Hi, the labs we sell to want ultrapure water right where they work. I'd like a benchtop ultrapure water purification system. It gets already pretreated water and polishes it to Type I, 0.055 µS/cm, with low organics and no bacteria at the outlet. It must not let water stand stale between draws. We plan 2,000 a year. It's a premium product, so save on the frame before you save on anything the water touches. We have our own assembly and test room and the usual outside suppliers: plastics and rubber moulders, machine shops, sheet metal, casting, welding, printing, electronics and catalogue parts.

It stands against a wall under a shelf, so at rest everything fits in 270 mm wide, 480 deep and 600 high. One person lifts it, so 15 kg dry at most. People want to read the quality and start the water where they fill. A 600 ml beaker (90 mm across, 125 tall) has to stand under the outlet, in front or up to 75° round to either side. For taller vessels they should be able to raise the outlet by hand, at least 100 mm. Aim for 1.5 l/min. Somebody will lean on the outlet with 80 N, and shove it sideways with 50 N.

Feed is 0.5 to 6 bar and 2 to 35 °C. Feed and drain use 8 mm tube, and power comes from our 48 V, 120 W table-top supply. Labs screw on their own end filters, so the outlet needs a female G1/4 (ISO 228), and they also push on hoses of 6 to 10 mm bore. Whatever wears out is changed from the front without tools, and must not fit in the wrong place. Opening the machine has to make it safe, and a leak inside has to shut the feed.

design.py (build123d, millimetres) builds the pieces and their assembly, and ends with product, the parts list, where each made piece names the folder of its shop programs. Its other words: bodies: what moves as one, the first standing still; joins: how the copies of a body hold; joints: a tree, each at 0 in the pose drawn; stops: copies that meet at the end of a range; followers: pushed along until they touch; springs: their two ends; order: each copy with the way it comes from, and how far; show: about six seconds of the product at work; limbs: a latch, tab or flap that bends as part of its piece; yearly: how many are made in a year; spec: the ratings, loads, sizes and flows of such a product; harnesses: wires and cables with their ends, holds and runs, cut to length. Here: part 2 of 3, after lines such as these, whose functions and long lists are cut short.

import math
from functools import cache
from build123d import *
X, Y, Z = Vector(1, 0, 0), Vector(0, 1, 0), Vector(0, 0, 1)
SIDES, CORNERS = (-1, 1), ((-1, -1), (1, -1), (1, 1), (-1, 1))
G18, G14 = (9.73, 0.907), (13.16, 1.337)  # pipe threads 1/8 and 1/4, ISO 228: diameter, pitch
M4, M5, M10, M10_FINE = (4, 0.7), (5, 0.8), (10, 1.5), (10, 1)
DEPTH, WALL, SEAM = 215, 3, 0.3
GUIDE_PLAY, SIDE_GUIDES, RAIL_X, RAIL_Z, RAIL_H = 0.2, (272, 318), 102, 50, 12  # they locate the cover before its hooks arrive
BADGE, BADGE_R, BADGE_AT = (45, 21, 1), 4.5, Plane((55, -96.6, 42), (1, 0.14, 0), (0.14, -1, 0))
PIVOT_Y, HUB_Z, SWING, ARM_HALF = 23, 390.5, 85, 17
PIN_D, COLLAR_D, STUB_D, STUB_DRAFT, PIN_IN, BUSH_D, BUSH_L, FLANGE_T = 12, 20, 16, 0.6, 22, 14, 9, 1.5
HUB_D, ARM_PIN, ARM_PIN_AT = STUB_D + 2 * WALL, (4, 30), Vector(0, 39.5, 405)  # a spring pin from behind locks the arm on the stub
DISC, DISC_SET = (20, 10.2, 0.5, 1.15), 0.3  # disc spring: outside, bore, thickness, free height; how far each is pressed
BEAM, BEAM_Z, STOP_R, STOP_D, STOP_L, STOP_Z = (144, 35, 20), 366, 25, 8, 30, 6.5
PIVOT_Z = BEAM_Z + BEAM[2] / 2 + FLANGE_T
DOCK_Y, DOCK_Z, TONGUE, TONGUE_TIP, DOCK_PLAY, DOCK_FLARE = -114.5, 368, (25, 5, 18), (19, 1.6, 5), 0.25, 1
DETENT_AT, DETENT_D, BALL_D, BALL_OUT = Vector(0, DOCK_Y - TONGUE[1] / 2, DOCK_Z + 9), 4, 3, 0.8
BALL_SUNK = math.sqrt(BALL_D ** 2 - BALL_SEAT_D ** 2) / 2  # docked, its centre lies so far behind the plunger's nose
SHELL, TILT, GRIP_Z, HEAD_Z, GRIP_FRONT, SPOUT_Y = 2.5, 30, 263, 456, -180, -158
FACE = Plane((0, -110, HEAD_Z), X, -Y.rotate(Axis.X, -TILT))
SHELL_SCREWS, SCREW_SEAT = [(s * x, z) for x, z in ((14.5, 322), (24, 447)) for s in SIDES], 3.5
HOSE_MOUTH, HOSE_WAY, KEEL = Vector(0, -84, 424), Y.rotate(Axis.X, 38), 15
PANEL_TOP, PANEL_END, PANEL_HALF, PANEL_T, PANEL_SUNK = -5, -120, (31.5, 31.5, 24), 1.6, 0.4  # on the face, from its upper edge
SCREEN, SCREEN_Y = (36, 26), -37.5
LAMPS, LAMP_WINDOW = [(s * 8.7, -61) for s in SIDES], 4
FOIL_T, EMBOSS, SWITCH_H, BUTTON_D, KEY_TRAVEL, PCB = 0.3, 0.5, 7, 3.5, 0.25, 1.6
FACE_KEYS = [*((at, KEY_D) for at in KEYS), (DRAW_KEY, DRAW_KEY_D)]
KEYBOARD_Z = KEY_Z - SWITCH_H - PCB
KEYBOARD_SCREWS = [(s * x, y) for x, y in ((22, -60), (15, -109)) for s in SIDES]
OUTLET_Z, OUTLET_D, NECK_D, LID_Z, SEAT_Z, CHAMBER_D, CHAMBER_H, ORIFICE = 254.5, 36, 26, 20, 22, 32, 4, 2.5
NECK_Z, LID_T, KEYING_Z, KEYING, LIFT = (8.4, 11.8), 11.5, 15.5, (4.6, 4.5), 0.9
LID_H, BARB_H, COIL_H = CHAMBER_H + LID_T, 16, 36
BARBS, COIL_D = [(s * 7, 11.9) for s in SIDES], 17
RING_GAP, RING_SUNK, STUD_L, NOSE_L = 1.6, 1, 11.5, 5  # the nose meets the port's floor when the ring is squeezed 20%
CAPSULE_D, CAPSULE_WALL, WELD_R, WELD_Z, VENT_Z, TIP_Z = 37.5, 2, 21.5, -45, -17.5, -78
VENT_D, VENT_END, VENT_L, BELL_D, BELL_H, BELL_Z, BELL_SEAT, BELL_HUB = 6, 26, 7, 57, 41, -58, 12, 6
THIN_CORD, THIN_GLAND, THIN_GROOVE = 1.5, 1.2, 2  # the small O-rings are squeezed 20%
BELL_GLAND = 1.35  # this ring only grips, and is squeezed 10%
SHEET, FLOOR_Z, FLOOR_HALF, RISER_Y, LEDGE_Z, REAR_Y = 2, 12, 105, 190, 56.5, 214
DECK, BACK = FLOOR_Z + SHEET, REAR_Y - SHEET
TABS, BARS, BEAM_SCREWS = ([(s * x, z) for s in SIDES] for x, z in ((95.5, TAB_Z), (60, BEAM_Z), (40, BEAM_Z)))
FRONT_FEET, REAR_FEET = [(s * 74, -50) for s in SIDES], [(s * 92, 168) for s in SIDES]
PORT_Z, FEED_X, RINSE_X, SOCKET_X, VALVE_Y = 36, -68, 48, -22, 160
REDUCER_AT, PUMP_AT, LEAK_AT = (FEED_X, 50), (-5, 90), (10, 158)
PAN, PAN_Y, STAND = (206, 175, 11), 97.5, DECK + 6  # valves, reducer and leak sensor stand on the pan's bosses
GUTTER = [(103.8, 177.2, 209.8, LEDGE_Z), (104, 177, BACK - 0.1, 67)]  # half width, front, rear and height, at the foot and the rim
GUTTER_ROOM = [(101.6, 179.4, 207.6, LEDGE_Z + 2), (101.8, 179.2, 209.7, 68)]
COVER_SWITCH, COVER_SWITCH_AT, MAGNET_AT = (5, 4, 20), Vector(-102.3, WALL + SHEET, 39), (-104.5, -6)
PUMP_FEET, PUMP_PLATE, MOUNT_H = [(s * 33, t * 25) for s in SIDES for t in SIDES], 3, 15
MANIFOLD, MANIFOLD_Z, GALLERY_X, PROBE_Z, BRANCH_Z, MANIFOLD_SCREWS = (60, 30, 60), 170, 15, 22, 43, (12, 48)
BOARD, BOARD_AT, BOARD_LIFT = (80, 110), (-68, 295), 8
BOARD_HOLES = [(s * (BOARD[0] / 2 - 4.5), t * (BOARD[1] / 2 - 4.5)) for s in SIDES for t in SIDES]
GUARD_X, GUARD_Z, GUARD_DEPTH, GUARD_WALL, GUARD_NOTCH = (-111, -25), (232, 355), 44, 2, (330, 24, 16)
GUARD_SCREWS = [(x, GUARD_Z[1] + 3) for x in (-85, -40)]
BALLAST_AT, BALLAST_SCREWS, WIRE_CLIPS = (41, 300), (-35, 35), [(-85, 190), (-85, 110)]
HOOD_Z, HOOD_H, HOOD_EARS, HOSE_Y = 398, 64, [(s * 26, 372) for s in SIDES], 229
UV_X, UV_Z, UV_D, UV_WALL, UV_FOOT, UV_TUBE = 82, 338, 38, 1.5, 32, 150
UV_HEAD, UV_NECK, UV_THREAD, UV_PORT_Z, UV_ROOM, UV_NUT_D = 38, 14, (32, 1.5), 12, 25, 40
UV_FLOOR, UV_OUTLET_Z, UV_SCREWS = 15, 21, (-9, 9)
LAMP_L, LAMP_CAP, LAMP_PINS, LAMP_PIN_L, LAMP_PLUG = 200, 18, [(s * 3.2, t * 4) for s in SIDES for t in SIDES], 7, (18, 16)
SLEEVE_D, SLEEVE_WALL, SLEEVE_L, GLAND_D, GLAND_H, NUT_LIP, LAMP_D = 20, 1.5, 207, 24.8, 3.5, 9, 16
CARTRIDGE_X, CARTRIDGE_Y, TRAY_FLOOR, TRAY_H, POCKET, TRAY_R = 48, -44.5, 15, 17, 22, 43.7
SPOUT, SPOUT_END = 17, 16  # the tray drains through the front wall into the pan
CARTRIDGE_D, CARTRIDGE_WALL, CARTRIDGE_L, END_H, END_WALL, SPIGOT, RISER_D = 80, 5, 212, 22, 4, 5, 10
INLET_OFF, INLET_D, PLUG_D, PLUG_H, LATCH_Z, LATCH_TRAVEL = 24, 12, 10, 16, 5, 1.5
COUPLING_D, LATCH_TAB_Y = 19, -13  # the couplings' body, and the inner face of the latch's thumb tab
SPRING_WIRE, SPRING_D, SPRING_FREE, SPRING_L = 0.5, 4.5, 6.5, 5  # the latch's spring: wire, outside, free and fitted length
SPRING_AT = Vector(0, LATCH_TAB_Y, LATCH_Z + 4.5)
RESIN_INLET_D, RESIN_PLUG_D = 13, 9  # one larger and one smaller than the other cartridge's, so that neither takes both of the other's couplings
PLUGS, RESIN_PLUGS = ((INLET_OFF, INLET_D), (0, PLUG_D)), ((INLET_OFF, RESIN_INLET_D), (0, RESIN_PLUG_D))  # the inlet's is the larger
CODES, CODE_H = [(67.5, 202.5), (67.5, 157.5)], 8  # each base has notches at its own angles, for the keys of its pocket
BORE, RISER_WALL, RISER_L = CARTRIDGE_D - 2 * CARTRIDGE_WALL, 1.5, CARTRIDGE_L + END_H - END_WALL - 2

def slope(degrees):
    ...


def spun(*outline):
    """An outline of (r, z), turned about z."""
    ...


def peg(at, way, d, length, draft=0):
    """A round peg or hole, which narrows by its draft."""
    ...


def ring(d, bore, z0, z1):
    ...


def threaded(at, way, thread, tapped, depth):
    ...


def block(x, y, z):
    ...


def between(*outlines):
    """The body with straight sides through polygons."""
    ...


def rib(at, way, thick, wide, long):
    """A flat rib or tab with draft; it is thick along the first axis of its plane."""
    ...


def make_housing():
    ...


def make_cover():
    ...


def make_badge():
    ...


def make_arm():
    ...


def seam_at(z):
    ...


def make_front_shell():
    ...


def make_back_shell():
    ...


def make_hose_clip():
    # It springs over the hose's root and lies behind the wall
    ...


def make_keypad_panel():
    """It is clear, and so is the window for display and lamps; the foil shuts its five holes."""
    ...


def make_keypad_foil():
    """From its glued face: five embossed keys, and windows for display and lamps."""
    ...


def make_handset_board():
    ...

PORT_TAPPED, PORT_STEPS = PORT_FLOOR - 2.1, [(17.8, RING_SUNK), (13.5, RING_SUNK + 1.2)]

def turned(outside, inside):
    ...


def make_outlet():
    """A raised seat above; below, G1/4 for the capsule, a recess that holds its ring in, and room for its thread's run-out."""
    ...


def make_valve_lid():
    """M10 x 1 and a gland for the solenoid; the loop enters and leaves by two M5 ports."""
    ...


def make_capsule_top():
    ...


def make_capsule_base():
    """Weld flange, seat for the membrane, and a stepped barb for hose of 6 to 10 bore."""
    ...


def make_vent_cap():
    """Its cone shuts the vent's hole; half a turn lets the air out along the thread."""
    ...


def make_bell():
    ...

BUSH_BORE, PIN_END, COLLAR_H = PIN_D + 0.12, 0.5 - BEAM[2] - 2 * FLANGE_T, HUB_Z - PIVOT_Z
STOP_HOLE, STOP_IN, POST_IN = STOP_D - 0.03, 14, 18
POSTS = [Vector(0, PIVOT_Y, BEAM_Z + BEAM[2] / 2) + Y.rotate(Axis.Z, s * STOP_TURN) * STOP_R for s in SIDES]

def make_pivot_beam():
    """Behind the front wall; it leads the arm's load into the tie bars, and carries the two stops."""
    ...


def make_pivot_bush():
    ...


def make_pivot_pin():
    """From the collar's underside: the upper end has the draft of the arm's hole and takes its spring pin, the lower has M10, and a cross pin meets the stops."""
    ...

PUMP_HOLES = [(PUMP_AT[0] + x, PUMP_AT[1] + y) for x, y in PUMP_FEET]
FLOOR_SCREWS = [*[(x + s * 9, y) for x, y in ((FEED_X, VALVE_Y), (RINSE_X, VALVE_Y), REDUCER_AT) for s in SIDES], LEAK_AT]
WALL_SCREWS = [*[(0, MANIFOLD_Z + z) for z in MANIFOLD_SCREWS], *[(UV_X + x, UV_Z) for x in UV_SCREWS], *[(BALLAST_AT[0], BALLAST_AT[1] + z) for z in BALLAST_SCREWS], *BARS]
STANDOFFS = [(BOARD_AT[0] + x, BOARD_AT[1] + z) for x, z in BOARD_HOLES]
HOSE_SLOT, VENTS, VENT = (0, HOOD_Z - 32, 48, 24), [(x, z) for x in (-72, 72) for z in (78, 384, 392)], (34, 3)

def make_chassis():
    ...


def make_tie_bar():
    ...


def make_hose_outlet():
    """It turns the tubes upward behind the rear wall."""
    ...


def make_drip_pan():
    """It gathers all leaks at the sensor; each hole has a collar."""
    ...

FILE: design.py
def make_gutter():
    """It lies on the chassis's ledge, catches what runs down the rear wall and spills it beside the leak sensor."""
    body, room = (between(*([(-half, front, z), (half, front, z), (half, rear, z), (-half, rear, z)] for half, front, rear, z in rows))
                  for rows in (GUTTER, GUTTER_ROOM))
    with BuildPart() as gutter:
        add(body)
        add([room, block((LEAK_AT[0] - 8, LEAK_AT[0] + 8), (176, 181), (LEDGE_Z + 2, 68))], mode=Mode.SUBTRACT)
        add(rib((LEAK_AT[0], 178.3, LEDGE_Z + 1), (X, -Z), 16, 1.8, 3))  # from this nose the water drips
    return gutter.part


def guard_body(inset=0):
    """A room is open below, and at a notch for two leads."""
    (left, right), (low, high) = GUARD_X, GUARD_Z
    body = rib(((left + right) / 2, BACK, (low + high) / 2 - inset), (X, -Y), right - left - 2 * inset, high - low, GUARD_DEPTH - inset)
    return body + rib((right, BACK, GUARD_NOTCH[0]), (X, -Y), 10, *GUARD_NOTCH[1:]) if inset else body


def make_board_guard():
    """A hood that keeps drips, spray and fingers off the main board."""
    with BuildPart() as guard:
        add([guard_body(), *(peg((x, BACK, z), -Y, 8.6, 17, 0.6) for x, z in GUARD_SCREWS)])
        add([guard_body(GUARD_WALL), *(peg((x, BACK, z), -Y, 3.4, 15, 0.5) for x, z in GUARD_SCREWS)], mode=Mode.SUBTRACT)
    return guard.part


TRAY_TOP = TRAY_H + POCKET


def tray_body(inset, z0, z1, taper=-1):
    r = TRAY_R - inset - (TRAY_TOP - z0) * slope(1)
    with BuildPart() as body:
        with BuildSketch(Plane.XY.offset(z0)):
            with Locations(*[(s * CARTRIDGE_X, 0) for s in SIDES]):
                Circle(r)
            with Locations((0, 5)):
                Rectangle(2 * CARTRIDGE_X, 2 * r - 14)
        extrude(amount=z1 - z0, taper=taper)
    return body.part


def tray_room():
    """The basin, and the channel of its spout."""
    return [tray_body(2.2, TRAY_FLOOR, TRAY_TOP + 1), rib((0, SPOUT_END - CARTRIDGE_Y - 12, TRAY_TOP + 1), (X, -Z), SPOUT - 4.4, 30, TRAY_TOP + 1 - TRAY_FLOOR)]


def make_tray():
    """A basin on a plinth. Each cartridge stands on low ribs, between upright ones, and over the two keys of its code."""
    bosses, r, under = [(x, y - CARTRIDGE_Y) for x, y in FRONT_FEET], CARTRIDGE_D / 2 - 0.05, TRAY_FLOOR - SHELL
    ribs = [rib((0, 0, TRAY_FLOOR), (X, Z), 2 * (CARTRIDGE_X - r), 2.5, TRAY_TOP - TRAY_FLOOR)]
    for s, code in zip(SIDES, CODES):
        for angles, inner, top in (([45 * k for k in range(8)], r - 5, TRAY_H), ([90 - s * a for a in (5, 45, 90, 135, 180, 215)], r, TRAY_TOP),
                                   ([180 - a for a in code], r - 5, TRAY_H + CODE_H)):
            for out in (X.rotate(Axis.Z, a) for a in angles):
                ribs.append(rib(Vector(s * CARTRIDGE_X, 0, TRAY_FLOOR) + out * (inner + r + 2.6) / 2, (out, Z), r + 2.6 - inner, 2.2, top - TRAY_FLOOR))
    with BuildPart() as tray:
        add([tray_body(0, 0, TRAY_TOP), rib((0, SPOUT_END - CARTRIDGE_Y - 10, TRAY_TOP), (X, -Z), SPOUT, 20, TRAY_TOP - under)])
        add([tray_body(2.2, -1, under, 1), *tray_room()], mode=Mode.SUBTRACT)
        add([*ribs, *(peg((x, y, under + 1), -Z, 8.6, under + 1, 0.6) for x, y in bosses)])
        add([peg((x, y, 0), Z, 3.4, under, 0.5) for x, y in bosses], mode=Mode.SUBTRACT)
    return tray.part


MANIFOLD_PORTS = [port for s in SIDES for port in (  # place, way, thread, tapped and drilled depth
    ((s * GALLERY_X, 0, 0), Z, G18, 8, MANIFOLD[2] / 2 + 1), ((s * GALLERY_X, 0, MANIFOLD[2]), -Z, G18, 8, MANIFOLD[2] / 2 + 1),
    ((s * GALLERY_X, -MANIFOLD[1] / 2, PROBE_Z), Y, G14, 9, 20), ((s * MANIFOLD[0] / 2, 0, BRANCH_Z), X * -s, G18, 8, MANIFOLD[0] / 2 - GALLERY_X))]
MANIFOLD_PORTS += [((0, MANIFOLD[1] / 2, z), -Y, M4, 10, 13) for z in MANIFOLD_SCREWS]


def make_manifold():
    """Two galleries: water rises past a probe to a branch and to the hose."""
    with BuildPart() as manifold:
        Box(*MANIFOLD, align=(Align.CENTER, Align.CENTER, Align.MIN))
        for port in MANIFOLD_PORTS:
            add(threaded(*port), mode=Mode.SUBTRACT)
    return manifold.part


def make_main_board():
    with BuildPart() as board:
        with BuildSketch():
            Rectangle(*BOARD)
            with Locations(*BOARD_HOLES):
                Circle(1.6, mode=Mode.SUBTRACT)
        extrude(amount=PCB)
    return board.part


# ---- UV unit

def make_tube(d, wall, length):
    with BuildPart() as tube:
        with BuildSketch():
            Circle(d / 2)
            Circle(d / 2 - wall, mode=Mode.SUBTRACT)
        extrude(amount=length)
    return tube.part


def make_uv_tube():
    return make_tube(UV_D, UV_WALL, UV_TUBE)


UV_R, UV_SPIGOT, UV_SHOULDER, UV_CREST = UV_D / 2, UV_D / 2 - UV_WALL - 0.05, UV_HEAD - UV_NECK, UV_THREAD[0] / 2
FOOT_OUTSIDE = [(UV_R, 0), (UV_R, UV_FOOT), (UV_SPIGOT, UV_FOOT), (UV_SPIGOT, UV_FOOT + 2)]
FOOT_THREADS = [((x, 0, 0), Z, M4, 9, 12) for x in UV_SCREWS]
HEAD_SPIGOT, HEAD_ROOM = [(UV_SPIGOT, -2), (UV_SPIGOT, 0), (UV_R, 0)], [(UV_ROOM / 2, -2), (UV_ROOM / 2, UV_SHOULDER - 2), (SLEEVE_D / 2 + 0.2, UV_SHOULDER - 2)]
HEAD_NECK = [(UV_R, 0), (UV_R, UV_SHOULDER), (UV_CREST - 1.1, UV_SHOULDER), (UV_CREST - 1.1, UV_SHOULDER + 3),
             (UV_CREST, UV_SHOULDER + 3), (UV_CREST, UV_HEAD - 1), (UV_CREST - 1, UV_HEAD)]
HEAD_GLAND = [HEAD_ROOM[-1], (SLEEVE_D / 2 + 0.2, UV_HEAD - GLAND_H), (GLAND_D / 2, UV_HEAD - GLAND_H), (GLAND_D / 2, UV_HEAD)]
NUT_L, NUT_RELIEF = 11, (UV_CREST + 0.2, -3, 0)
NUT_OUTSIDE, NUT_LIP_BORE = [(UV_NUT_D / 2 - 0.5, -NUT_L), (UV_NUT_D / 2, 0.5 - NUT_L), (UV_NUT_D / 2, NUT_LIP)], [(SLEEVE_D / 2 + 0.3, 0),
    (SLEEVE_D / 2 + 0.3, 3), (LAMP_D / 2 + 0.2, 3), (LAMP_D / 2 + 0.2, NUT_LIP)]
LAMP_GROOVE = (LAMP_D / 2 + THIN_GLAND, 5, 5 + THIN_GROOVE)


def make_uv_foot():
    """The sleeve's dome ends 1 short of its floor. The outlet is on top, where it carries the air away."""
    with BuildPart() as foot:
        add(turned(FOOT_OUTSIDE, [(0, 0), (0, UV_FLOOR), (UV_ROOM / 2, UV_FLOOR), (UV_ROOM / 2, UV_FOOT + 2)]))
        add([peg((0, UV_R, UV_OUTLET_Z), -Y, G18[0], 9), *(threaded(*hole) for hole in FOOT_THREADS)], mode=Mode.SUBTRACT)
    return foot.part


def make_uv_head():
    with BuildPart() as head:
        add(turned(HEAD_SPIGOT + HEAD_NECK[1:], HEAD_ROOM + HEAD_GLAND[1:]))
        add(peg((0, -UV_R, UV_PORT_Z), Y, G18[0], 9), mode=Mode.SUBTRACT)
    return head.part


def make_uv_nut():
    """From the face that closes the O-ring's gland; its lip keeps the sleeve in, and a second ring grips the lamp."""
    r, low, high = NUT_RELIEF
    with BuildPart() as nut:
        add(turned(NUT_OUTSIDE, [(UV_CREST, -NUT_L), (UV_CREST, low), (r, low), (r, high), *NUT_LIP_BORE]))
        add(ring(2 * LAMP_GROOVE[0], LAMP_D, *LAMP_GROOVE[1:]), mode=Mode.SUBTRACT)
    return nut.part


def make_quartz_sleeve():
    with BuildPart() as sleeve:
        for r, mode in ((SLEEVE_D / 2, Mode.ADD), (SLEEVE_D / 2 - SLEEVE_WALL, Mode.SUBTRACT)):
            with Locations((0, 0, SLEEVE_D / 2)):
                Sphere(r, mode=mode)
                Cylinder(r, SLEEVE_L - SLEEVE_D / 2, align=(Align.CENTER, Align.CENTER, Align.MIN), mode=mode)
    return sleeve.part


# ---- Cartridges

def make_cartridge_tube():
    return make_tube(CARTRIDGE_D, CARTRIDGE_WALL, CARTRIDGE_L)


def make_riser():
    return make_tube(RISER_D, RISER_WALL, RISER_L)


@cache
def end_dome(inset=0):
    """From the tube's end face."""
    r = BORE / 2 + 1 - 0.85 * inset
    with BuildPart() as dome:
        with BuildSketch(Plane.XZ):
            with BuildLine():
                arc = TangentArc((0, END_H - 1 - inset), (r, 3 - inset), tangent=(1, 0))
                low = -SPIGOT - inset if inset else 0
                Polyline(arc @ 1, (r + inset * slope(2), low), (0, low), arc @ 0)
            make_face()
        revolve(axis=Axis.Z)
    return dome.part


@cache
def cartridge_end():
    """A dome for 6 bar, with a flange and a spigot that are both welded, and six ribs that carry a screen."""
    r, outs = BORE / 2 - 0.02, [Y.rotate(Axis.Z, 60 * k) for k in range(6)]
    with BuildPart() as end:
        add([end_dome(), spun((0, -SPIGOT), (r - 0.1, -SPIGOT), (r, 0), (CARTRIDGE_D / 2, 0), (CARTRIDGE_D / 2 - 0.1, 3), (0, 3))])
        add(end_dome(END_WALL).cut(*(rib(out * 22 + Z * END_H, (out, -Z), 23, 2.2, END_H + SPIGOT) for out in outs)), mode=Mode.SUBTRACT)
    return end.part


@cache
def make_cartridge_base(code=CODES[0]):
    """Upside down, from the tube's end; it stands on a skirt with two notches."""
    r = CARTRIDGE_D / 2 - 0.1
    with BuildPart() as base:
        add([cartridge_end(), spun((r - 2.4, 3), (r, 3), (r - 0.25, END_H), (r - 2.15, END_H))])
        add([rib(out * (r - 1) + Z * END_H, (out, -Z), 5, 4, CODE_H + 1) for out in (X.rotate(Axis.Z, a) for a in code)], mode=Mode.SUBTRACT)
    return base.part


def make_resin_cartridge_base():
    return make_cartridge_base(CODES[1])


@cache
def make_cartridge_cap(plugs=PLUGS):
    """Two plugs with latch grooves on shoulders; the middle one has the riser's socket below it."""
    floor = END_H - END_WALL
    with BuildPart() as cap:
        add(cartridge_end())
        add(peg((INLET_OFF, 0, 0), Z, 17, END_H, 1) - end_dome(END_WALL / 2))
        add(peg((0, 0, END_H), -Z, 15, 11, 1))
        for x, d in plugs:
            r = d / 2
            add(Pos(x, 0, END_H) * spun((0, 0), (r + 0.04, 0), (r, LATCH_Z - 1), (r - 1, LATCH_Z - 0.9), (r - 1, LATCH_Z + 0.9),
                                        (r, LATCH_Z + 1), (r - 0.08, PLUG_H - 2), (r - 0.8, PLUG_H), (0, PLUG_H)))
            add([peg((x, 0, floor), Z, d - 5, END_WALL + PLUG_H, 0.6), peg((x, 0, floor), -Z, RISER_D + 0.1, floor - 2, -0.6)], mode=Mode.SUBTRACT)
    return cap.part


def make_resin_cartridge_cap():
    return make_cartridge_cap(RESIN_PLUGS)


# ---- Bought parts

def built(solids, holes=()):
    with BuildPart() as part:
        for solid in solids:
            add(solid)
        if holes:
            add(list(holes), mode=Mode.SUBTRACT)
    return part.part


def hexagon(flats, z, high):
    return between(*([X.rotate(Axis.Z, 60 * k) * (flats / math.sqrt(3)) + Z * h for k in range(6)] for h in (z, z + high)))


def ported(solids, ports, holes=()):
    """A unit with push-in ports: mouth, way out, tube size."""
    return built([*solids, *(peg(at, -way, d + 7 + (d > 6), 22) for at, way, d in ports)], [*holes, *(peg(at, -way, d + 0.1, 17) for at, way, d in ports)])


def make_screw(d, length, head, high, pointed=False):
    tip = (0.1 * d, -length), (d / 2, 0.8 * d - length) if pointed else (d / 2, 0.12 * d - length)
    shank = tip if pointed else ((0.38 * d, -length), tip[1])
    cross = [block((-a, a), (-b, b), (high / 2, high)) for a, b in ((0.27 * head, 0.06 * head), (0.06 * head, 0.27 * head))]
    return built([spun((0, -length), *shank, (d / 2, 0), (head / 2, 0), (head / 2, 0.45 * high), (0.3 * head, high), (0, high))], cross)


def make_o_ring(bore, cord):
    return built([Solid.make_torus((bore + cord) / 2, cord / 2)])


def make_solenoid_valve():
    ports = [((0, 44, PORT_Z - STAND), Y, 8), ((0, -40, PORT_Z - STAND), -Y, 6)]
    return ported([block((-15, 15), (-22, 22), (0, 32)), peg((0, 0, 32), Z, 28, 30)], ports, [peg((s * 9, 0, 0), Z, 4, 8) for s in SIDES])


def make_reducer():
    ports = [((0, 36, PORT_Z - STAND), Y, 6), ((-22, 0, 42), Z, 6)]
    return ported([spun((0, 0), (18, 0), (18, 30), (13, 34), (11, 58), (8, 58), (8, 70), (0, 70))], ports, [peg((s * 9, 0, 0), Z, 4, 8) for s in SIDES])


def make_pump():
    ports = [((-31, -45, 56), Z, 6), ((44, -45, 32), X, 6)]
    solids = [block((-40, 40), (-33, 33), (0, PUMP_PLATE)), block((-20, 20), (-25, 33), (0, 20)),
              peg((0, -25, 32), Y, 50, 70), block((-26, 26), (-65, -25), (6, 58))]
    return ported(solids, ports, [peg((x, y, 0), Z, 4.4, PUMP_PLATE) for x, y in PUMP_FEET])


def make_fitting(high=19):
    return built([hexagon(13, 0, 5), peg((0, 0, -6), Z, G18[0], 6), peg((0, 0, 5), Z, 11.8, high - 5)],
                 [peg((0, 0, -6), Z, 4.5, high), peg((0, 0, high), -Z, 6.1, 17)])


def make_elbow():
    return ported([hexagon(13, 0, 5), peg((0, 0, -6), Z, G18[0], 6), peg((0, 0, 5), Z, 12, 15)],
                  [((21, 0, 14), X, 6)], [peg((0, 0, -6), Z, 4.2, 22), peg((0, 0, 14), X, 4, 10)])


def make_coupling(d):
    """From the cartridge's top; the latch slides in the slot, and its spring sits in the pocket above."""
    holes = [peg((0, 0, 0), Z, d + 0.3, PLUG_H + 0.5), peg((0, 0, 0), Z, 4.2, 24), peg((0, 0, 22), Y, 4, 12),
             block((-d / 2 - 2.2, d / 2 + 2.2), (-12, 12), (LATCH_Z - 0.6, LATCH_Z + 0.6)), peg(SPRING_AT, Y, SPRING_D + 0.3, SPRING_L)]
    return ported([peg((0, 0, 0), Z, COUPLING_D, 30)], [((0, 26, 22), Y, 6)], holes)


def make_coupling_latch(d):
    """The spring holds the plate in the plug's groove, with the lug against the body; pressed, the thumb tab stops on its lip."""
    r, low, top = COUPLING_D / 2, LATCH_Z - 0.5, LATCH_Z + 9
    plate, tab = block((-d / 2 - 2.1, d / 2 + 2.1), (LATCH_TAB_Y, r), (low, low + 1)), block((-5, 5), (LATCH_TAB_Y - 1, LATCH_TAB_Y), (low, top))
    lug, lip = block((-2, 2), (r, r + 1), (low, LATCH_Z + 3)), block((-5, 5), (LATCH_TAB_Y, -r - LATCH_TRAVEL), (top - 1, top))
    return built([plate, tab, lug, lip], [peg((0, 0.3 - LATCH_TRAVEL, 0), Z, d + 0.8, 10)])


def make_solenoid():
    """Its top has flats for a spanner."""
    r = COIL_D / 2
    return built([spun((3.6, -LID_T), (5, -LID_T), (5, 0), (r, 0), (r, COIL_H), (0, COIL_H), (0, 12 + LIFT), (3.6, 12 + LIFT))],
                 [block((s * r - 2, s * r + 2), (-r, r), (COIL_H - 6, COIL_H)) for s in SIDES])


def make_barb():
    """A union nut clamps the tube on the barb inside it."""
    return built([hexagon(8, 0, 4), peg((0, 0, 0), -Z, M5[0], 5), peg((0, 0, 0), Z, 8, BARB_H)], [peg((0, 0, -5), Z, 2.5, 5 + BARB_H), ring(6.1, 4, 8, BARB_H)])


def make_uv_lamp():
    """From the cap's seat; four pins stand on the cap."""
    body = spun((0, LAMP_CAP), (10, LAMP_CAP), (11, LAMP_CAP - 1), (11, 0), (LAMP_D / 2, 0), (LAMP_D / 2, -14), (7.5, -14), (7.5, -LAMP_L), (0, -LAMP_L))
    return built([body, *(peg((x, y, LAMP_CAP), Z, 2.35, LAMP_PIN_L) for x, y in LAMP_PINS)])


def make_lamp_plug():
    return built([peg((0, 0, 0), Z, *LAMP_PLUG)], [peg((x, y, 0), Z, 2.35, LAMP_PIN_L + 1) for x, y in LAMP_PINS])


def make_disc_spring():
    """Unloaded, on its outer edge."""
    d, bore, thick, high = DISC
    return built([spun((d / 2, 0), (d / 2, thick), (bore / 2, high), (bore / 2, high - thick))])


def make_spring_pin():
    d, length = ARM_PIN
    return built([spun((1.2, 0), (1.6, 0), (d / 2, 0.75), (d / 2, length - 0.75), (1.6, length), (1.2, length))], [block((-0.24, 0.24), (0, d), (0, length))])


def make_detent():
    """From its nose; the rim is rolled in over the ball."""
    return built([peg((0, 0, 0), -Z, DETENT_D, TONGUE[1])], [peg((0, 0, 0), -Z, BALL_D - 0.15, 1), peg((0, 0, -0.2), -Z, BALL_D + 0.1, TONGUE[1] - 0.7)])


def make_grommet():
    """From the wall's inner face."""
    with BuildPart() as grommet:
        for z, high, grown, mode in ((-1.2 - SHEET, 1.2, 3, Mode.ADD), (-SHEET, SHEET, 0, Mode.ADD), (0, 1.2, 3, Mode.ADD), (-4, 6, -2.4, Mode.SUBTRACT)):
            with BuildSketch(Plane.XY.offset(z)):
                SlotOverall(HOSE_SLOT[2] + grown, HOSE_SLOT[3] + grown, rotation=90)
            extrude(amount=high, mode=mode)
    return grommet.part


def make_wire_clip():
    return built([block((-10, 10), (-10, 10), (0, 1.5)), Plane((0, 4, 5.5), X, -Y) * ring(9.5, 6.5, 0, 8)])


def make_display():
    return built([block((-22, 22), (-16, 16), (0, -PANEL_SUNK - PANEL_T - KEYBOARD_Z - PCB - 0.2))])


def make_switch_body():
    return built([block((-3, 3), (-3, 3), (0, 3.5)), *(block((-4.5, 4.5), (s * 2.25 - 0.35, s * 2.25 + 0.35), (0, 0.3)) for s in SIDES)],
                 [peg((0, 0, 2.7 - KEY_TRAVEL), Z, BUTTON_D + 0.2, 2)])


def make_plunger():
    return built([peg((0, 0, 0), Z, 7, LID_Z + LID_H + 12 - SEAT_Z)], [peg((0, 0, 0), Z, 5.4, 1.3)])


# ---- Where things stand

def on(at, way=Z, x=None):
    return Plane(origin=at, x_dir=x, z_dir=way).location


def on_wall(x, z, y=BACK):
    return on((x, y, z), -Y, X)


def on_face(x, y, z):
    return FACE.location * Pos(x, y, z)


MANIFOLD_AT = Vector(0, BACK - MANIFOLD[1] / 2, MANIFOLD_Z)
UV_AT = on_wall(UV_X, UV_Z)
UV_HEAD_AT = UV_AT * Pos(0, 0, UV_FOOT + UV_TUBE)
UV_TOP = UV_HEAD_AT * Pos(0, 0, UV_HEAD)
LAMP_AT, LAMP_PLUG_AT = (UV_TOP * Pos(0, 0, NUT_LIP + z) for z in (0, LAMP_CAP))
PIVOT_AT, OUTLET_AT = Vector(0, PIVOT_Y, PIVOT_Z), Vector(0, SPOUT_Y, OUTLET_Z)
LID_TOP, CAPSULE_AT = OUTLET_AT + Z * (LID_Z + LID_H), OUTLET_AT + Z * (RING_SUNK - RING_GAP)
PUMP_PLACE = Pos(*PUMP_AT, DECK + MOUNT_H)
ELBOWS = [*(on(MANIFOLD_AT + X * s * GALLERY_X, -Z, -Y) for s in SIDES),
          *(on(MANIFOLD_AT + (s * MANIFOLD[0] / 2, 0, BRANCH_Z), X * s, -Y) for s in SIDES)]
UV_ELBOWS = [on(UV_HEAD_AT.position + (0, -UV_PORT_Z, -UV_R), -Z, Y), on(UV_AT.position + (0, -UV_OUTLET_Z, UV_R), Z, -Y)]
FITTING_AT = Pos(MANIFOLD_AT + (GALLERY_X, 0, MANIFOLD[2]))
CHECK_AT = Pos(MANIFOLD_AT + (-GALLERY_X, 0, MANIFOLD[2]))
PROBES = [on_wall(s * GALLERY_X, MANIFOLD_Z + PROBE_Z, BACK - MANIFOLD[1]) for s in SIDES]
CARTRIDGES = [on((s * CARTRIDGE_X, CARTRIDGE_Y, DECK + TRAY_H + END_H), Z, -X) for s in SIDES]  # pretreatment left, polishing right
COUPLINGS = [(place * Pos(x, 0, CARTRIDGE_L + END_H)).position for place in CARTRIDGES for x, d in PLUGS]
HOSE_CLIPS = [on((0, HOSE_Y, HOOD_Z - SHELL - 0.27), -Z.rotate(Axis.X, -1), Y.rotate(Axis.X, -1)), on(HOSE_MOUTH - HOSE_WAY * SHELL, -HOSE_WAY, X)]
ALL_KEYS = [at for at, d in FACE_KEYS]

if __name__ == "__main__":
    screw, deep_screw, floor_screw, m3 = *(make_screw(4, length, 8, 3.1) for length in (8, 10, 14)), make_screw(3, 6, 5.6, 2.4)
    nut, standoff = built([ring(7.9, 4, 0, 2), ring(5.4, 4, -0.9, 0)]), built([ring(4.2, 3, 0, BOARD_LIFT)])
    lock_nut, dowel = built([hexagon(7, 0, 3.2), peg((0, 0, 0), Z, 6.6, 5)], [peg((0, 0, 0), Z, 4, 5)]), built([peg((0, 0, 0), Z, STOP_D, STOP_L)])
    foot = built([spun((2.15, 0), (10, 0), (8.5, -FLOOR_Z), (4.5, -FLOOR_Z), (4.5, -3.4), (2.15, -3.4))])
    mount = built([spun((0, 0), (7.5, 0), (7.5, 2), (3.3, 5), (3.3, MOUNT_H - 5), (7.5, MOUNT_H - 2), (7.5, MOUNT_H), (0, MOUNT_H)),
                   peg((0, 0, -10), Z, 4, MOUNT_H + 20)])
    socket = built([peg((0, 0, 0), Z, 13.8, 2), peg((0, 0, 0), -Z, 12, 14), peg((0, 0, 0), -Z, 10, 18)], [ring(6.3, 2.45, -8, 2)])
    leak = built([block((-11, 11), (-7, 7), (0, 11)), *(peg((s * 8, 0, 0), -Z, 2, STAND - DECK - SHELL - 0.4) for s in SIDES)], [peg((0, 0, 0), Z, 4, 8)])
    reed = built([block((-COVER_SWITCH[0] / 2, COVER_SWITCH[0] / 2), (0, COVER_SWITCH[1]), (-COVER_SWITCH[2] / 2, COVER_SWITCH[2] / 2))])
    ballast = built([block((-16, 16), (-50, 50), (0, 22))], [peg((0, y, 0), Z, 4, 8) for y in BALLAST_SCREWS])
    probe = built([hexagon(17, 0, 6), peg((0, 0, 0), Z, 14, 24), peg((0, 0, 0), -Z, G14[0], 8), peg((0, 0, 0), -Z, 7, 18)], [ring(6, 3, -18, -10)])
    screen, bed = built([ring(BORE - 1, RISER_D, 0, 2)]), built([ring(BORE, RISER_D, 0, CARTRIDGE_L - 2 * SPIGOT - 4)])
    membrane = built([spun((6, 0), (13, 0), (13, 27), (0, 27), (0, 25), (6, 25))])
    led = built([spun((0, 0), (2, 0), (2, 1.6), (1.5, 1.6), (1.5, 3.8), (0.9, 4.5), (0, 4.7))])
    small_screw, long_screw, foot_screw = make_screw(2.2, 6.5, 4.2, 1.8, True), make_screw(2.2, 9.5, 4.2, 1.8, True), make_screw(4.2, 16, 8, 3.4, True)
    valve, elbow, barb, bar, wire_clip, hose_clip = make_solenoid_valve(), make_elbow(), make_barb(), make_tie_bar(), make_wire_clip(), make_hose_clip()
    switch, button = make_switch_body(), built([peg((0, 0, 2.7), Z, BUTTON_D, SWITCH_H - 2.7)])
    washer, disc, stack = built([ring(20, 10.5, 0, 2)]), make_disc_spring(), 2 * (DISC[3] - DISC_SET)
    tube, riser, bush, latch_spring = make_cartridge_tube(), make_riser(), make_pivot_bush(), make_tube(SPRING_D, SPRING_WIRE, SPRING_L)
    under_beam = PIVOT_AT + Z * (PIN_END - 0.5)
    assembly = Compound(children=[
        Location() * make_chassis(),  # Chassis-1
        Location() * make_housing(),  # Housing-1
        Location() * make_cover(),  # Cover-1
        BADGE_AT.location * make_badge(),  # Badge-1
        on((*MAGNET_AT, RAIL_Z - RAIL_H / 2 - 1.85 + MAGNET_AT[1] * slope(0.8)), -Z.rotate(Axis.X, 0.8)) * built([peg((0, 0, 0), Z, 6, 3)]),  # Cover magnet-1
        Pos(COVER_SWITCH_AT) * reed,  # Cover switch-1
        Pos(0, CARTRIDGE_Y, DECK) * make_tray(),  # Tray-1
        Location() * make_drip_pan(),  # Drip pan-1
        Location() * make_gutter(),  # Gutter-1
        Location() * make_board_guard(),  # Board guard-1
        *[on((x, REAR_Y, z), Y) * foot_screw for x, z in GUARD_SCREWS],  # Guard screw
        *[place * hose_clip for place in HOSE_CLIPS],  # Hose clip
        Location() * make_hose_outlet(),  # Hose outlet-1
        *[on_wall(x, z) * bar for x, z in BARS],  # Tie bar
        *[Pos(x, y, FLOOR_Z) * foot for x, y in FRONT_FEET + REAR_FEET],  # Foot
        *[on((x, y, FLOOR_Z - 3.4), -Z) * foot_screw for x, y in FRONT_FEET],  # Tray screw
        *[Pos(x, y, DECK) * nut for x, y in REAR_FEET],  # Clinch nut
        *[on((x, WALL + SHEET, z), Y) * nut for x, z in TABS],  # Clinch nut
        *[on_wall(x, z) * nut for x, z in HOOD_EARS],  # Clinch nut
        *[on((x, y, FLOOR_Z), -Z) * floor_screw for x, y in FLOOR_SCREWS],  # Floor screw
        *[on((x, REAR_Y, z), Y) * screw for x, z in WALL_SCREWS[2:]],  # Wall screw
        *[on((x, REAR_Y, z), Y) * deep_screw for x, z in WALL_SCREWS[:2]],  # Manifold screw
        *[on((x, y, FLOOR_Z - 3.4), -Z) * screw for x, y in REAR_FEET],  # Foot screw
        *[on((x, REAR_Y + SHELL, z), Y) * screw for x, z in HOOD_EARS],  # Outlet screw
        *[on_wall(x, z, 0) * screw for x, z in TABS],  # Housing screw
        *[on_wall(x, z, 0) * deep_screw for x, z in BEAM_SCREWS + BARS],  # Beam screw
        on_wall(*HOSE_SLOT[:2]) * make_grommet(),  # Grommet-1
        Pos(FEED_X, VALVE_Y, STAND) * valve,  # Feed valve-1
        Pos(RINSE_X, VALVE_Y, STAND) * valve,  # Rinse valve-1
        Pos(*REDUCER_AT, STAND) * make_reducer(),  # Pressure reducer-1
        PUMP_PLACE * make_pump(),  # Pump-1
        *[Pos(x, y, DECK) * mount for x, y in PUMP_HOLES],  # Pump mount
        *[on((x, y, z), way) * lock_nut for z, way in ((DECK + MOUNT_H + PUMP_PLATE, Z), (FLOOR_Z, -Z)) for x, y in PUMP_HOLES],  # Pump nut
        Pos(*LEAK_AT, STAND) * leak,  # Leak sensor-1
        on((SOCKET_X, RISER_Y, PORT_Z), Y, X) * socket,  # Power socket-1
        on_wall(SOCKET_X, PORT_Z, RISER_Y - SHEET) * built([hexagon(14, 0, 2)], [peg((0, 0, 0), Z, 12, 3)]),  # Socket nut-1
        Pos(MANIFOLD_AT) * make_manifold(),  # Manifold-1
        *[place * elbow for place in ELBOWS],  # Elbow
        *[place * elbow for place in UV_ELBOWS],  # UV elbow
        FITTING_AT * make_fitting(),  # Fitting-1
        CHECK_AT * make_fitting(36),  # Check valve-1
        *[place * probe for place in PROBES],  # Conductivity probe
        UV_AT * make_uv_foot(),  # UV foot-1
        UV_AT * Pos(0, 0, UV_FOOT) * make_uv_tube(),  # UV tube-1
        UV_HEAD_AT * make_uv_head(),  # UV head-1
        UV_TOP * Pos(0, 0, 3 - SLEEVE_L) * make_quartz_sleeve(),  # Quartz sleeve-1
        UV_TOP * Pos(0, 0, 1.5 - GLAND_H) * make_o_ring(SLEEVE_D, 3),  # Sleeve O-ring-1
        UV_TOP * make_uv_nut(),  # UV nut-1
        UV_TOP * Pos(0, 0, sum(LAMP_GROOVE[1:]) / 2) * make_o_ring(LAMP_D - 0.5, THIN_CORD),  # Lamp O-ring-1
        LAMP_AT * make_uv_lamp(),  # UV lamp-1
        LAMP_PLUG_AT * make_lamp_plug(),  # Lamp plug-1
        on_wall(*BALLAST_AT) * ballast,  # Ballast-1
        *[on_wall(x, z, REAR_Y) * standoff for x, z in STANDOFFS],  # Standoff
        on_wall(*BOARD_AT, REAR_Y - BOARD_LIFT) * make_main_board(),  # Main board-1
        *[on_wall(x, z, REAR_Y - BOARD_LIFT - PCB) * m3 for x, z in STANDOFFS],  # Board screw
        *[on_wall(x, z) * wire_clip for x, z in WIRE_CLIPS],  # Wire clip
        CARTRIDGES[0] * Rot(180, 0, 0) * make_cartridge_base(),  # Cartridge base-1
        CARTRIDGES[1] * Rot(180, 0, 0) * make_resin_cartridge_base(),  # Resin cartridge base-1
        *[place * tube for place in CARTRIDGES],  # Cartridge tube
        CARTRIDGES[0] * Pos(0, 0, CARTRIDGE_L) * make_cartridge_cap(),  # Cartridge cap-1
        CARTRIDGES[1] * Pos(0, 0, CARTRIDGE_L) * make_resin_cartridge_cap(),  # Resin cartridge cap-1
        *[place * Pos(0, 0, 2) * riser for place in CARTRIDGES],  # Riser
        *[place * Pos(0, 0, z) * screen for place in CARTRIDGES for z in (SPIGOT, CARTRIDGE_L - SPIGOT - 2)],  # Filter screen
        CARTRIDGES[0] * Pos(0, 0, SPIGOT + 2) * bed,  # Filter bed-1
        CARTRIDGES[1] * Pos(0, 0, SPIGOT + 2) * bed,  # Resin bed-1
        Pos(COUPLINGS[0]) * make_coupling(INLET_D),  # Inlet coupling-1
        Pos(COUPLINGS[0]) * make_coupling_latch(INLET_D),  # Inlet coupling latch-1
        on(COUPLINGS[0] + SPRING_AT, Y) * latch_spring,  # Inlet coupling spring-1
        Pos(COUPLINGS[1]) * make_coupling(PLUG_D),  # Coupling-1
        Pos(COUPLINGS[1]) * make_coupling_latch(PLUG_D),  # Coupling latch-1
        on(COUPLINGS[1] + SPRING_AT, Y) * latch_spring,  # Coupling spring-1
        Pos(COUPLINGS[2]) * make_coupling(RESIN_INLET_D),  # Resin inlet coupling-1
        Pos(COUPLINGS[2]) * make_coupling_latch(RESIN_INLET_D),  # Resin inlet coupling latch-1
        on(COUPLINGS[2] + SPRING_AT, Y) * latch_spring,  # Resin inlet coupling spring-1
        Pos(COUPLINGS[3]) * make_coupling(RESIN_PLUG_D),  # Resin coupling-1
        Pos(COUPLINGS[3]) * make_coupling_latch(RESIN_PLUG_D),  # Resin coupling latch-1
        on(COUPLINGS[3] + SPRING_AT, Y) * latch_spring,  # Resin coupling spring-1
        Location() * make_pivot_beam(),  # Pivot beam-1
        *[on((0, PIVOT_Y, BEAM_Z + s * BEAM[2] / 2), Z * s) * bush for s in SIDES],  # Pivot bush
        *[Pos(at - Z * POST_IN) * dowel for at in POSTS],  # Stop pin
        Pos(PIVOT_AT) * make_pivot_pin(),  # Pivot pin-1
        on(PIVOT_AT + (0, COLLAR_D / 2 - STOP_IN, STOP_Z), Y) * dowel,  # Cross pin-1
        *[on(under_beam - Z * z, -Z) * washer for z in (0, 2 + stack)],  # Pivot washer
        *[on(under_beam - Z * (2 + stack / 2 - s * DISC[3]), Z * -s) * disc for s in SIDES],  # Disc spring
        on(under_beam - Z * (4 + stack), -Z) * built([hexagon(16, 0, 8.4), peg((0, 0, 0), Z, 15, 11.4)], [peg((0, 0, 0), Z, M10[0], 12)]),  # Pivot nut-1
        Location() * make_arm(),  # Arm-1
        on(ARM_PIN_AT, -Y, X) * make_spring_pin(),  # Arm pin-1
        on(DETENT_AT, -Y) * make_detent(),  # Dock detent-1
        Pos(DETENT_AT + Y * BALL_SUNK) * built([Solid.make_sphere(BALL_D / 2)]),  # Dock ball-1
        Location() * make_back_shell(),  # Back shell-1
        Location() * make_front_shell(),  # Front shell-1
        *[on((x, seam_at(z) + SCREW_SEAT, z), Y) * long_screw for x, z in SHELL_SCREWS],  # Shell screw
        FACE.location * make_keypad_panel(),  # Keypad panel-1
        on_face(0, 0, -PANEL_SUNK) * make_keypad_foil(),  # Keypad foil-1
        on_face(0, 0, KEYBOARD_Z) * make_handset_board(),  # Handset board-1
        *[on_face(x, y, KEYBOARD_Z + PCB) * switch for x, y in ALL_KEYS],  # Switch
        *[on_face(x, y, KEYBOARD_Z + PCB) * button for x, y in ALL_KEYS],  # Switch button

        *[on_face(x, y, KEYBOARD_Z + PCB) * led for x, y in LAMPS],  # Status LED
        on_face(0, SCREEN_Y, KEYBOARD_Z + PCB) * make_display(),  # Display-1
        *[on_face(x, y, KEYBOARD_Z) * Rot(180, 0, 0) * small_screw for x, y in KEYBOARD_SCREWS],  # Keypad screw
        Pos(OUTLET_AT) * make_outlet(),  # Outlet-1
        Pos(OUTLET_AT + Z * LID_Z) * make_valve_lid(),  # Valve lid-1
        Pos(LID_TOP) * make_solenoid(),  # Solenoid-1
        Pos(OUTLET_AT + Z * SEAT_Z) * make_plunger(),  # Plunger-1
        Pos(OUTLET_AT + Z * SEAT_Z) * built([peg((0, 0, -0.3), Z, 5.4, 1.6)]),  # Valve seal-1
        Pos(LID_TOP - Z * THIN_GLAND / 2) * make_o_ring(M10[0], THIN_CORD),  # Solenoid O-ring-1
        *[Pos(LID_TOP + (x, y, 0)) * barb for x, y in BARBS],  # Barb
        Pos(CAPSULE_AT + Z * RING_GAP / 2) * make_o_ring(13, 2),  # Outlet O-ring-1
        Pos(CAPSULE_AT) * make_capsule_top(),  # Capsule top-1
        Pos(CAPSULE_AT) * make_capsule_base(),  # Capsule base-1
        Pos(CAPSULE_AT + Z * (WELD_Z - 3)) * membrane,  # Filter membrane-1
        on(CAPSULE_AT + (0, VENT_END - VENT_L, VENT_Z), Y) * make_vent_cap(),  # Vent cap-1
        Pos(CAPSULE_AT + Z * (BELL_Z - BELL_HUB / 2)) * make_o_ring(BELL_SEAT - 2 * BELL_GLAND, THIN_CORD),  # Bell O-ring-1
        Pos(CAPSULE_AT + Z * BELL_Z) * make_bell(),  # Bell-1
    ])


# ---- The product

def copies(name, count, first=1):
    return [f"{name}-{k}" for k in range(first, first + count)]


def thread(male, size, start, end):
    return {"male": male, "d": size[0], "pitch": size[1], "from": list(start), "to": list(end)}


def tapped(*places):
    return [thread(False, M4, (x, y, 0), (x, y, 8)) for x, y in places]


def made(name, material, finish, *threads):
    return {name: {"folder": name.lower().replace(" ", "_"), "material": material, "finish": finish, **({"threads": list(threads)} if threads else {})}}


def unit(name, material, finish, grams, *threads):
    return {"bought": name, "material": material, "finish": finish, "grams": grams, **({"threads": list(threads)} if threads else {})}


def put(names, way=None, travel=20, **more):
    return {"put": [names] if isinstance(names, str) else names, **({"from": list(way), "travel": travel} if way else {}), **more}


def group(name, way, travel, *steps):
    return [{"group": name, "steps": list(steps)}, put("@" + name, way, travel)]


def slide(name, base, at, way, travel, start=0, **more):
    return {"name": name, "type": "slide", "on": base, "moves": name, "at": list(at), "axis": list(way), "range": [start, travel], **more}


WHITE, STEEL, NATURAL, OUT, O = "#f4f4f2 plastic", "stainless steel", "#ecebe4 plastic", FACE.z_dir, (0, 0, 0)
CAPSULE_THREAD, VENT_THREAD, STUD = thread(True, G14, O, (0, 0, STUD_L)), (VENT_D, 0.75), thread(True, G18, O, (0, 0, -6))
SOLENOID, SWITCH = "solenoid valve operator 5 V 5 W, 5 N at 0.9 stroke, M10x1, spring-closed, EPDM seal, 316L tube, PFA-coated plunger", "tactile switch 6 x 6 x 7, surface mount, 1.6 N"
LATCH_SPRING = f"compression spring, wire {SPRING_WIRE}, 2.6 N/mm, free length {SPRING_FREE}"
COUPLING_KINDS = {name: f"quick coupling elbow, PP, {d} mm plug, 6 mm tube, latch with {LATCH_SPRING}, EPDM O-ring"
                  for name, (x, d) in zip(("Inlet coupling", "Coupling", "Resin inlet coupling", "Resin coupling"), PLUGS + RESIN_PLUGS)}
DETENT = "press-in ball plunger 4 x 5, stainless, 3 to 6.5 N over 0.8"
PIECES = {
    **made("Housing", "ABS", WHITE), **made("Cover", "PC", "#0f62b4 translucent plastic"), **made("Badge", "ABS", WHITE), **made("Arm", "PA6-GF30", WHITE),
    **made("Front shell", "ABS", WHITE), **made("Back shell", "ABS", WHITE), **made("Keypad panel", "PC", "clear"),
    "Keypad foil": {**made("Keypad foil", "PET", "#d5d6d8 plastic")["Keypad foil"], "flexible": True}, **made("Hose clip", "PC", WHITE),
    **made("Handset board", "FR4", "green"), **made("Main board", "FR4", "green"),
    **made("Outlet", "stainless steel 316L", STEEL, thread(False, G14, (0, 0, PORT_STEPS[1][1]), (0, 0, PORT_TAPPED))),
    **made("Valve lid", "stainless steel 316L", STEEL),
    **made("Capsule top", "PP medical", WHITE, CAPSULE_THREAD, thread(True, VENT_THREAD, (0, VENT_END - VENT_L, VENT_Z), (0, VENT_END, VENT_Z))),
    **made("Capsule base", "PP medical", WHITE),
    **made("Vent cap", "PP medical", WHITE, thread(False, VENT_THREAD, O, (0, 0, VENT_L + 0.4))), **made("Bell", "PC", "clear"),
    **made("Pivot beam", "aluminium 6061-T6", "aluminium"), **made("Pivot bush", "acetal (POM)", WHITE), **made("Pivot pin", "stainless steel 303", STEEL),
    **made("Chassis", "stainless steel 304", STEEL), **made("Tie bar", "aluminium 6061-T6", "aluminium"),
    **made("Hose outlet", "ABS", WHITE), **made("Tray", "ABS", WHITE), **made("Manifold", "PP", NATURAL),
    **made("Drip pan", "ABS", WHITE), **made("Gutter", "ABS", WHITE), **made("Board guard", "ABS V0", "grey plastic"),
    **made("UV foot", "stainless steel 316L", STEEL), **made("UV tube", "stainless steel 316L", STEEL),
    **made("UV head", "stainless steel 316L", STEEL, thread(True, UV_THREAD, (0, 0, UV_HEAD - UV_NECK + 3), (0, 0, UV_HEAD))),
    **made("UV nut", "PVDF", NATURAL, thread(False, UV_THREAD, (0, 0, -NUT_L), (0, 0, -3))), **made("Quartz sleeve", "quartz glass", "clear"),
    **made("Cartridge base", "PP", "#70757c plastic"), **made("Resin cartridge base", "PP", "#70757c plastic"), **made("Cartridge tube", "PP", "#3a3f48 plastic"),
    **made("Cartridge cap", "PP", "#70757c plastic"), **made("Resin cartridge cap", "PP", "#70757c plastic"), **made("Riser", "PP", NATURAL),
    **{name + " screw": {"bought": "ISO7045 M4x8", "material": "stainless steel 304", "finish": STEEL} for name in ("Wall", "Foot", "Outlet", "Housing")},
    **{name: {"bought": size, "material": "stainless steel 304", "finish": STEEL} for name, size in (
        ("Floor screw", "ISO7045 M4x14"), ("Manifold screw", "ISO7045 M4x10"), ("Beam screw", "ISO7045 M4x10"), ("Pump nut", "ISO10511 M4"), ("Board screw", "ISO7045 M3x6"),
        ("Tray screw", "TAPPING 4.2x16"), ("Guard screw", "TAPPING 4.2x16"), ("Shell screw", "TAPPING 2.2x9.5"), ("Keypad screw", "TAPPING 2.2x6.5"),
        ("Stop pin", "ISO2338 8x30"), ("Cross pin", "ISO2338 8x30"), ("Pivot washer", "ISO7089 M10"), ("Pivot nut", "ISO7040 M10"))},
    # Clinch parts are age-hardened to 40 HRC, so that the stainless sheet flows into them
    **{name: {"bought": size, "material": "stainless steel 17-4PH", "finish": STEEL} for name, size in (("Clinch nut", "CLINCH M4"), ("Standoff", "STANDOFF M3x8"))},
    "Disc spring": {**unit("disc spring DIN 2093 C, 20 x 10.2 x 0.5, 254 N", "stainless spring steel 301", STEEL, 0.9), "flexible": True},
    "Arm pin": unit("slotted spring pin ISO 8752 4 x 30, heavy duty, stainless", "stainless spring steel 301", STEEL, 1.8),
    "Dock detent": unit(DETENT, "stainless steel 303", STEEL, 0.3), "Dock ball": unit(DETENT, "stainless steel 440C", STEEL, 0.1),
    "Cover magnet": {"bought": "MAGNET 6x3"}, "Cover switch": unit("reed switch, normally open, 0.5 A, potted, self-adhesive, with leads", "PA6", "black plastic", 3),
    "Sleeve O-ring": {"bought": "ORING 20x3", "material": "rubber FKM"}, "Lamp O-ring": {"bought": "ORING 15.5x1.5", "material": "rubber FKM"},
    "Solenoid O-ring": {"bought": "ORING 10x1.5", "material": "rubber EPDM"},
    "Bell O-ring": {"bought": "ORING 9x1.5", "material": "silicone", "finish": "#f0f0ec rubber"},
    "Outlet O-ring": {"bought": "ORING 13x2", "material": "silicone", "finish": "#c8502a rubber"},
    "Foot": unit("rubber foot 20 x 12, screw hole M4, 9 kg", "rubber", "black rubber", 4),
    "Grommet": unit("oval rubber grommet for a 48 x 24 slot, 2 mm panel", "rubber EPDM", "black rubber", 1.3),
    "Socket nut": unit("thin panel nut M12x1, hexagon 14, 2 thick, brass", "brass", "nickel", 1, thread(False, (12, 1), O, (0, 0, 2))),
    "Power socket": unit("DC panel socket 48 V 3 A, M12, IP67, potted with leads, for a table-top supply", "PA6", "black plastic", 5, thread(True, (12, 1), O, (0, 0, -14))),
    "Feed valve": unit("water solenoid valve 48 V 5 W, normally closed, 10 bar, push-in 8 to 6", "PP", "#30343a plastic", 120, *tapped((-9, 0), (9, 0))),
    "Rinse valve": unit("water solenoid valve 48 V 5 W, normally open, 10 bar, push-in 6 to 8", "PP", "#30343a plastic", 120, *tapped((-9, 0), (9, 0))),
    "Pressure reducer": unit("water pressure reducer 10 bar to 1.5 bar, push-in 6", "acetal (POM)", NATURAL, 90, *tapped((-9, 0), (9, 0))),
    "Pump": unit("diaphragm pump 48 V 30 W, 2 l/min, bypass at 3 bar, push-in 6", "PP", "black plastic", 950),
    "Pump mount": unit("waisted rubber buffer 15 x 15 M4, two steel studs 10 mm, 5 N/mm", "rubber NR", "black rubber", 6,
                       thread(True, M4, O, (0, 0, -10)), thread(True, M4, (0, 0, MOUNT_H), (0, 0, MOUNT_H + 10))),
    "Leak sensor": unit("water leak sensor, two contacts, 5 V", "ABS", WHITE, 6, *tapped((0, 0))),
    "Ballast": unit("UV lamp ballast 48 V 14 W, potted", "aluminium", "aluminium", 110, *tapped(*[(0, y) for y in BALLAST_SCREWS])),
    "UV lamp": unit("low-pressure UV lamp 185/254 nm 10 W, with four-pin cap", "quartz glass", "#c9d4ee plastic", 45),
    "Lamp plug": unit("four-pin socket for a UV lamp, 600 V, moulded on the ballast's lead", "PBT-GF30", WHITE, 5),
    "Wire clip": unit("self-adhesive cable clip 6.5", "PA6", WHITE, 1),
    "Elbow": unit("push-in water elbow R1/8, 6 mm tube, swivelling", "PP", NATURAL, 5, STUD),
    "UV elbow": unit("push-in water elbow R1/8, 6 mm tube, swivelling, all stainless 316L, FKM seal", "stainless steel 316L", STEEL, 22, STUD),  # its bend shades the tube
    "Fitting": unit("push-in water fitting R1/8, 6 mm tube", "PP", NATURAL, 3, STUD),
    "Check valve": unit("spring check valve R1/8, 6 mm tube, opens at 1 bar", "PP", NATURAL, 6, STUD),
    "Conductivity probe": unit("conductivity sensor 0.01 /cm with 10 k thermistor, R1/4", "stainless steel 316", STEEL, 30, thread(True, G14, O, (0, 0, -8))),
    "Barb": unit("hose barb M5 with sealing ring and union nut, tube 6 x 4, 10 bar", "stainless steel 316", STEEL, 5, thread(True, M5, O, (0, 0, -5))),
    **{name + part: unit(bought, material, finish, grams) for name, bought in COUPLING_KINDS.items() for part, material, finish, grams in (
        ("", "PP", NATURAL, 9), (" latch", "stainless steel 304", STEEL, 2), (" spring", "stainless spring steel 301", STEEL, 0.1))},
    "Solenoid": unit(SOLENOID, "stainless steel 316L", "black plastic", 50, thread(True, M10_FINE, O, (0, 0, -LID_T))),
    "Plunger": unit(SOLENOID, "stainless steel 430", STEEL, 7), "Valve seal": unit(SOLENOID, "rubber EPDM", "black rubber", 0.1),
    "Switch": unit(SWITCH, "PA6", "black plastic", 0.25), "Switch button": unit(SWITCH, "acetal (POM)", "grey plastic", 0.03),
    "Status LED": unit("LED green 3 mm on a surface-mount spacer", "PC", "#63c04e plastic", 0.2),
    "Display": unit("graphic LCD module 128 x 64, backlit, SPI, 5 V 0.2 W", "glass", "#24571f plastic", 14),
    "Filter screen": unit("porous PP filter disc 69 x 2, 100 um", "PP", WHITE, 4),
    "Filter bed": unit("activated carbon and resin granules, 0.75 l", "carbon", "black", 500),
    "Resin bed": unit("mixed-bed ion exchange resin, 0.75 l", "resin", "#b88a3c plastic", 540),
    "Filter membrane": unit("pleated PES membrane filter 0.2 um, PP end caps", "PP", WHITE, 4)}

KEY_BODIES = ["up", "down", "enter", "menu", "dispense"]
BEDS, BASES = ["Filter bed-1", "Resin bed-1"], ["Cartridge base-1", "Resin cartridge base-1"]
CAPS = ["Cartridge cap-1", "Resin cartridge cap-1"]
COUPLING_COPIES, LATCHES, LATCH_SPRINGS = ([f"{name}{part}-1" for name in COUPLING_KINDS] for part in ("", " latch", " spring"))
BODIES = {
    "frame": ["Chassis-1"], "cover": ["Cover-1", "Badge-1", "Cover magnet-1"], "lamp": ["UV lamp-1"], "lamp plug": ["Lamp plug-1"], "detent": ["Dock ball-1"],
    "arm": ["Arm-1", "Arm pin-1", "Dock detent-1", "Pivot pin-1", "Cross pin-1", "Pivot nut-1", *copies("Pivot washer", 2), *copies("Disc spring", 2)],
    "handset": ["Back shell-1", "Front shell-1", "Keypad panel-1", "Keypad foil-1", "Hose clip-2", "Handset board-1", "Display-1", "Outlet-1", "Valve lid-1", "Solenoid-1", "Solenoid O-ring-1",
                *copies("Shell screw", 4), *copies("Keypad screw", 4), *copies("Switch", 5), *copies("Status LED", 2), *copies("Barb", 2)],
    "plunger": ["Plunger-1", "Valve seal-1"], "capsule": ["Capsule top-1", "Capsule base-1", "Filter membrane-1", "Outlet O-ring-1", "Bell O-ring-1"],
    "vent": ["Vent cap-1"], "bell": ["Bell-1"],
    **{name: [f"Switch button-{k + 1}"] for k, name in enumerate(KEY_BODIES)},
    **{f"cartridge {k}": [BASES[k - 1], f"Cartridge tube-{k}", CAPS[k - 1], f"Riser-{k}", BEDS[k - 1], *copies("Filter screen", 2, 2 * k - 1)]
       for k in (1, 2)},
    **{f"coupling {k}": [name, LATCH_SPRINGS[k - 1]] for k, name in enumerate(COUPLING_COPIES, 1)}, **{f"latch {k}": [name] for k, name in enumerate(LATCHES, 1)}}

PAD_TURN, HANDSET_LIFT, COVER_TRAVEL, COUPLING_LIFT, CAPSULE_TURN = 2.6, 130, 100, PLUG_H + POCKET + 2, 12 * 360
UNLATCHED = {"swing": SWING, "left pad": PAD_TURN, "right pad": PAD_TURN}
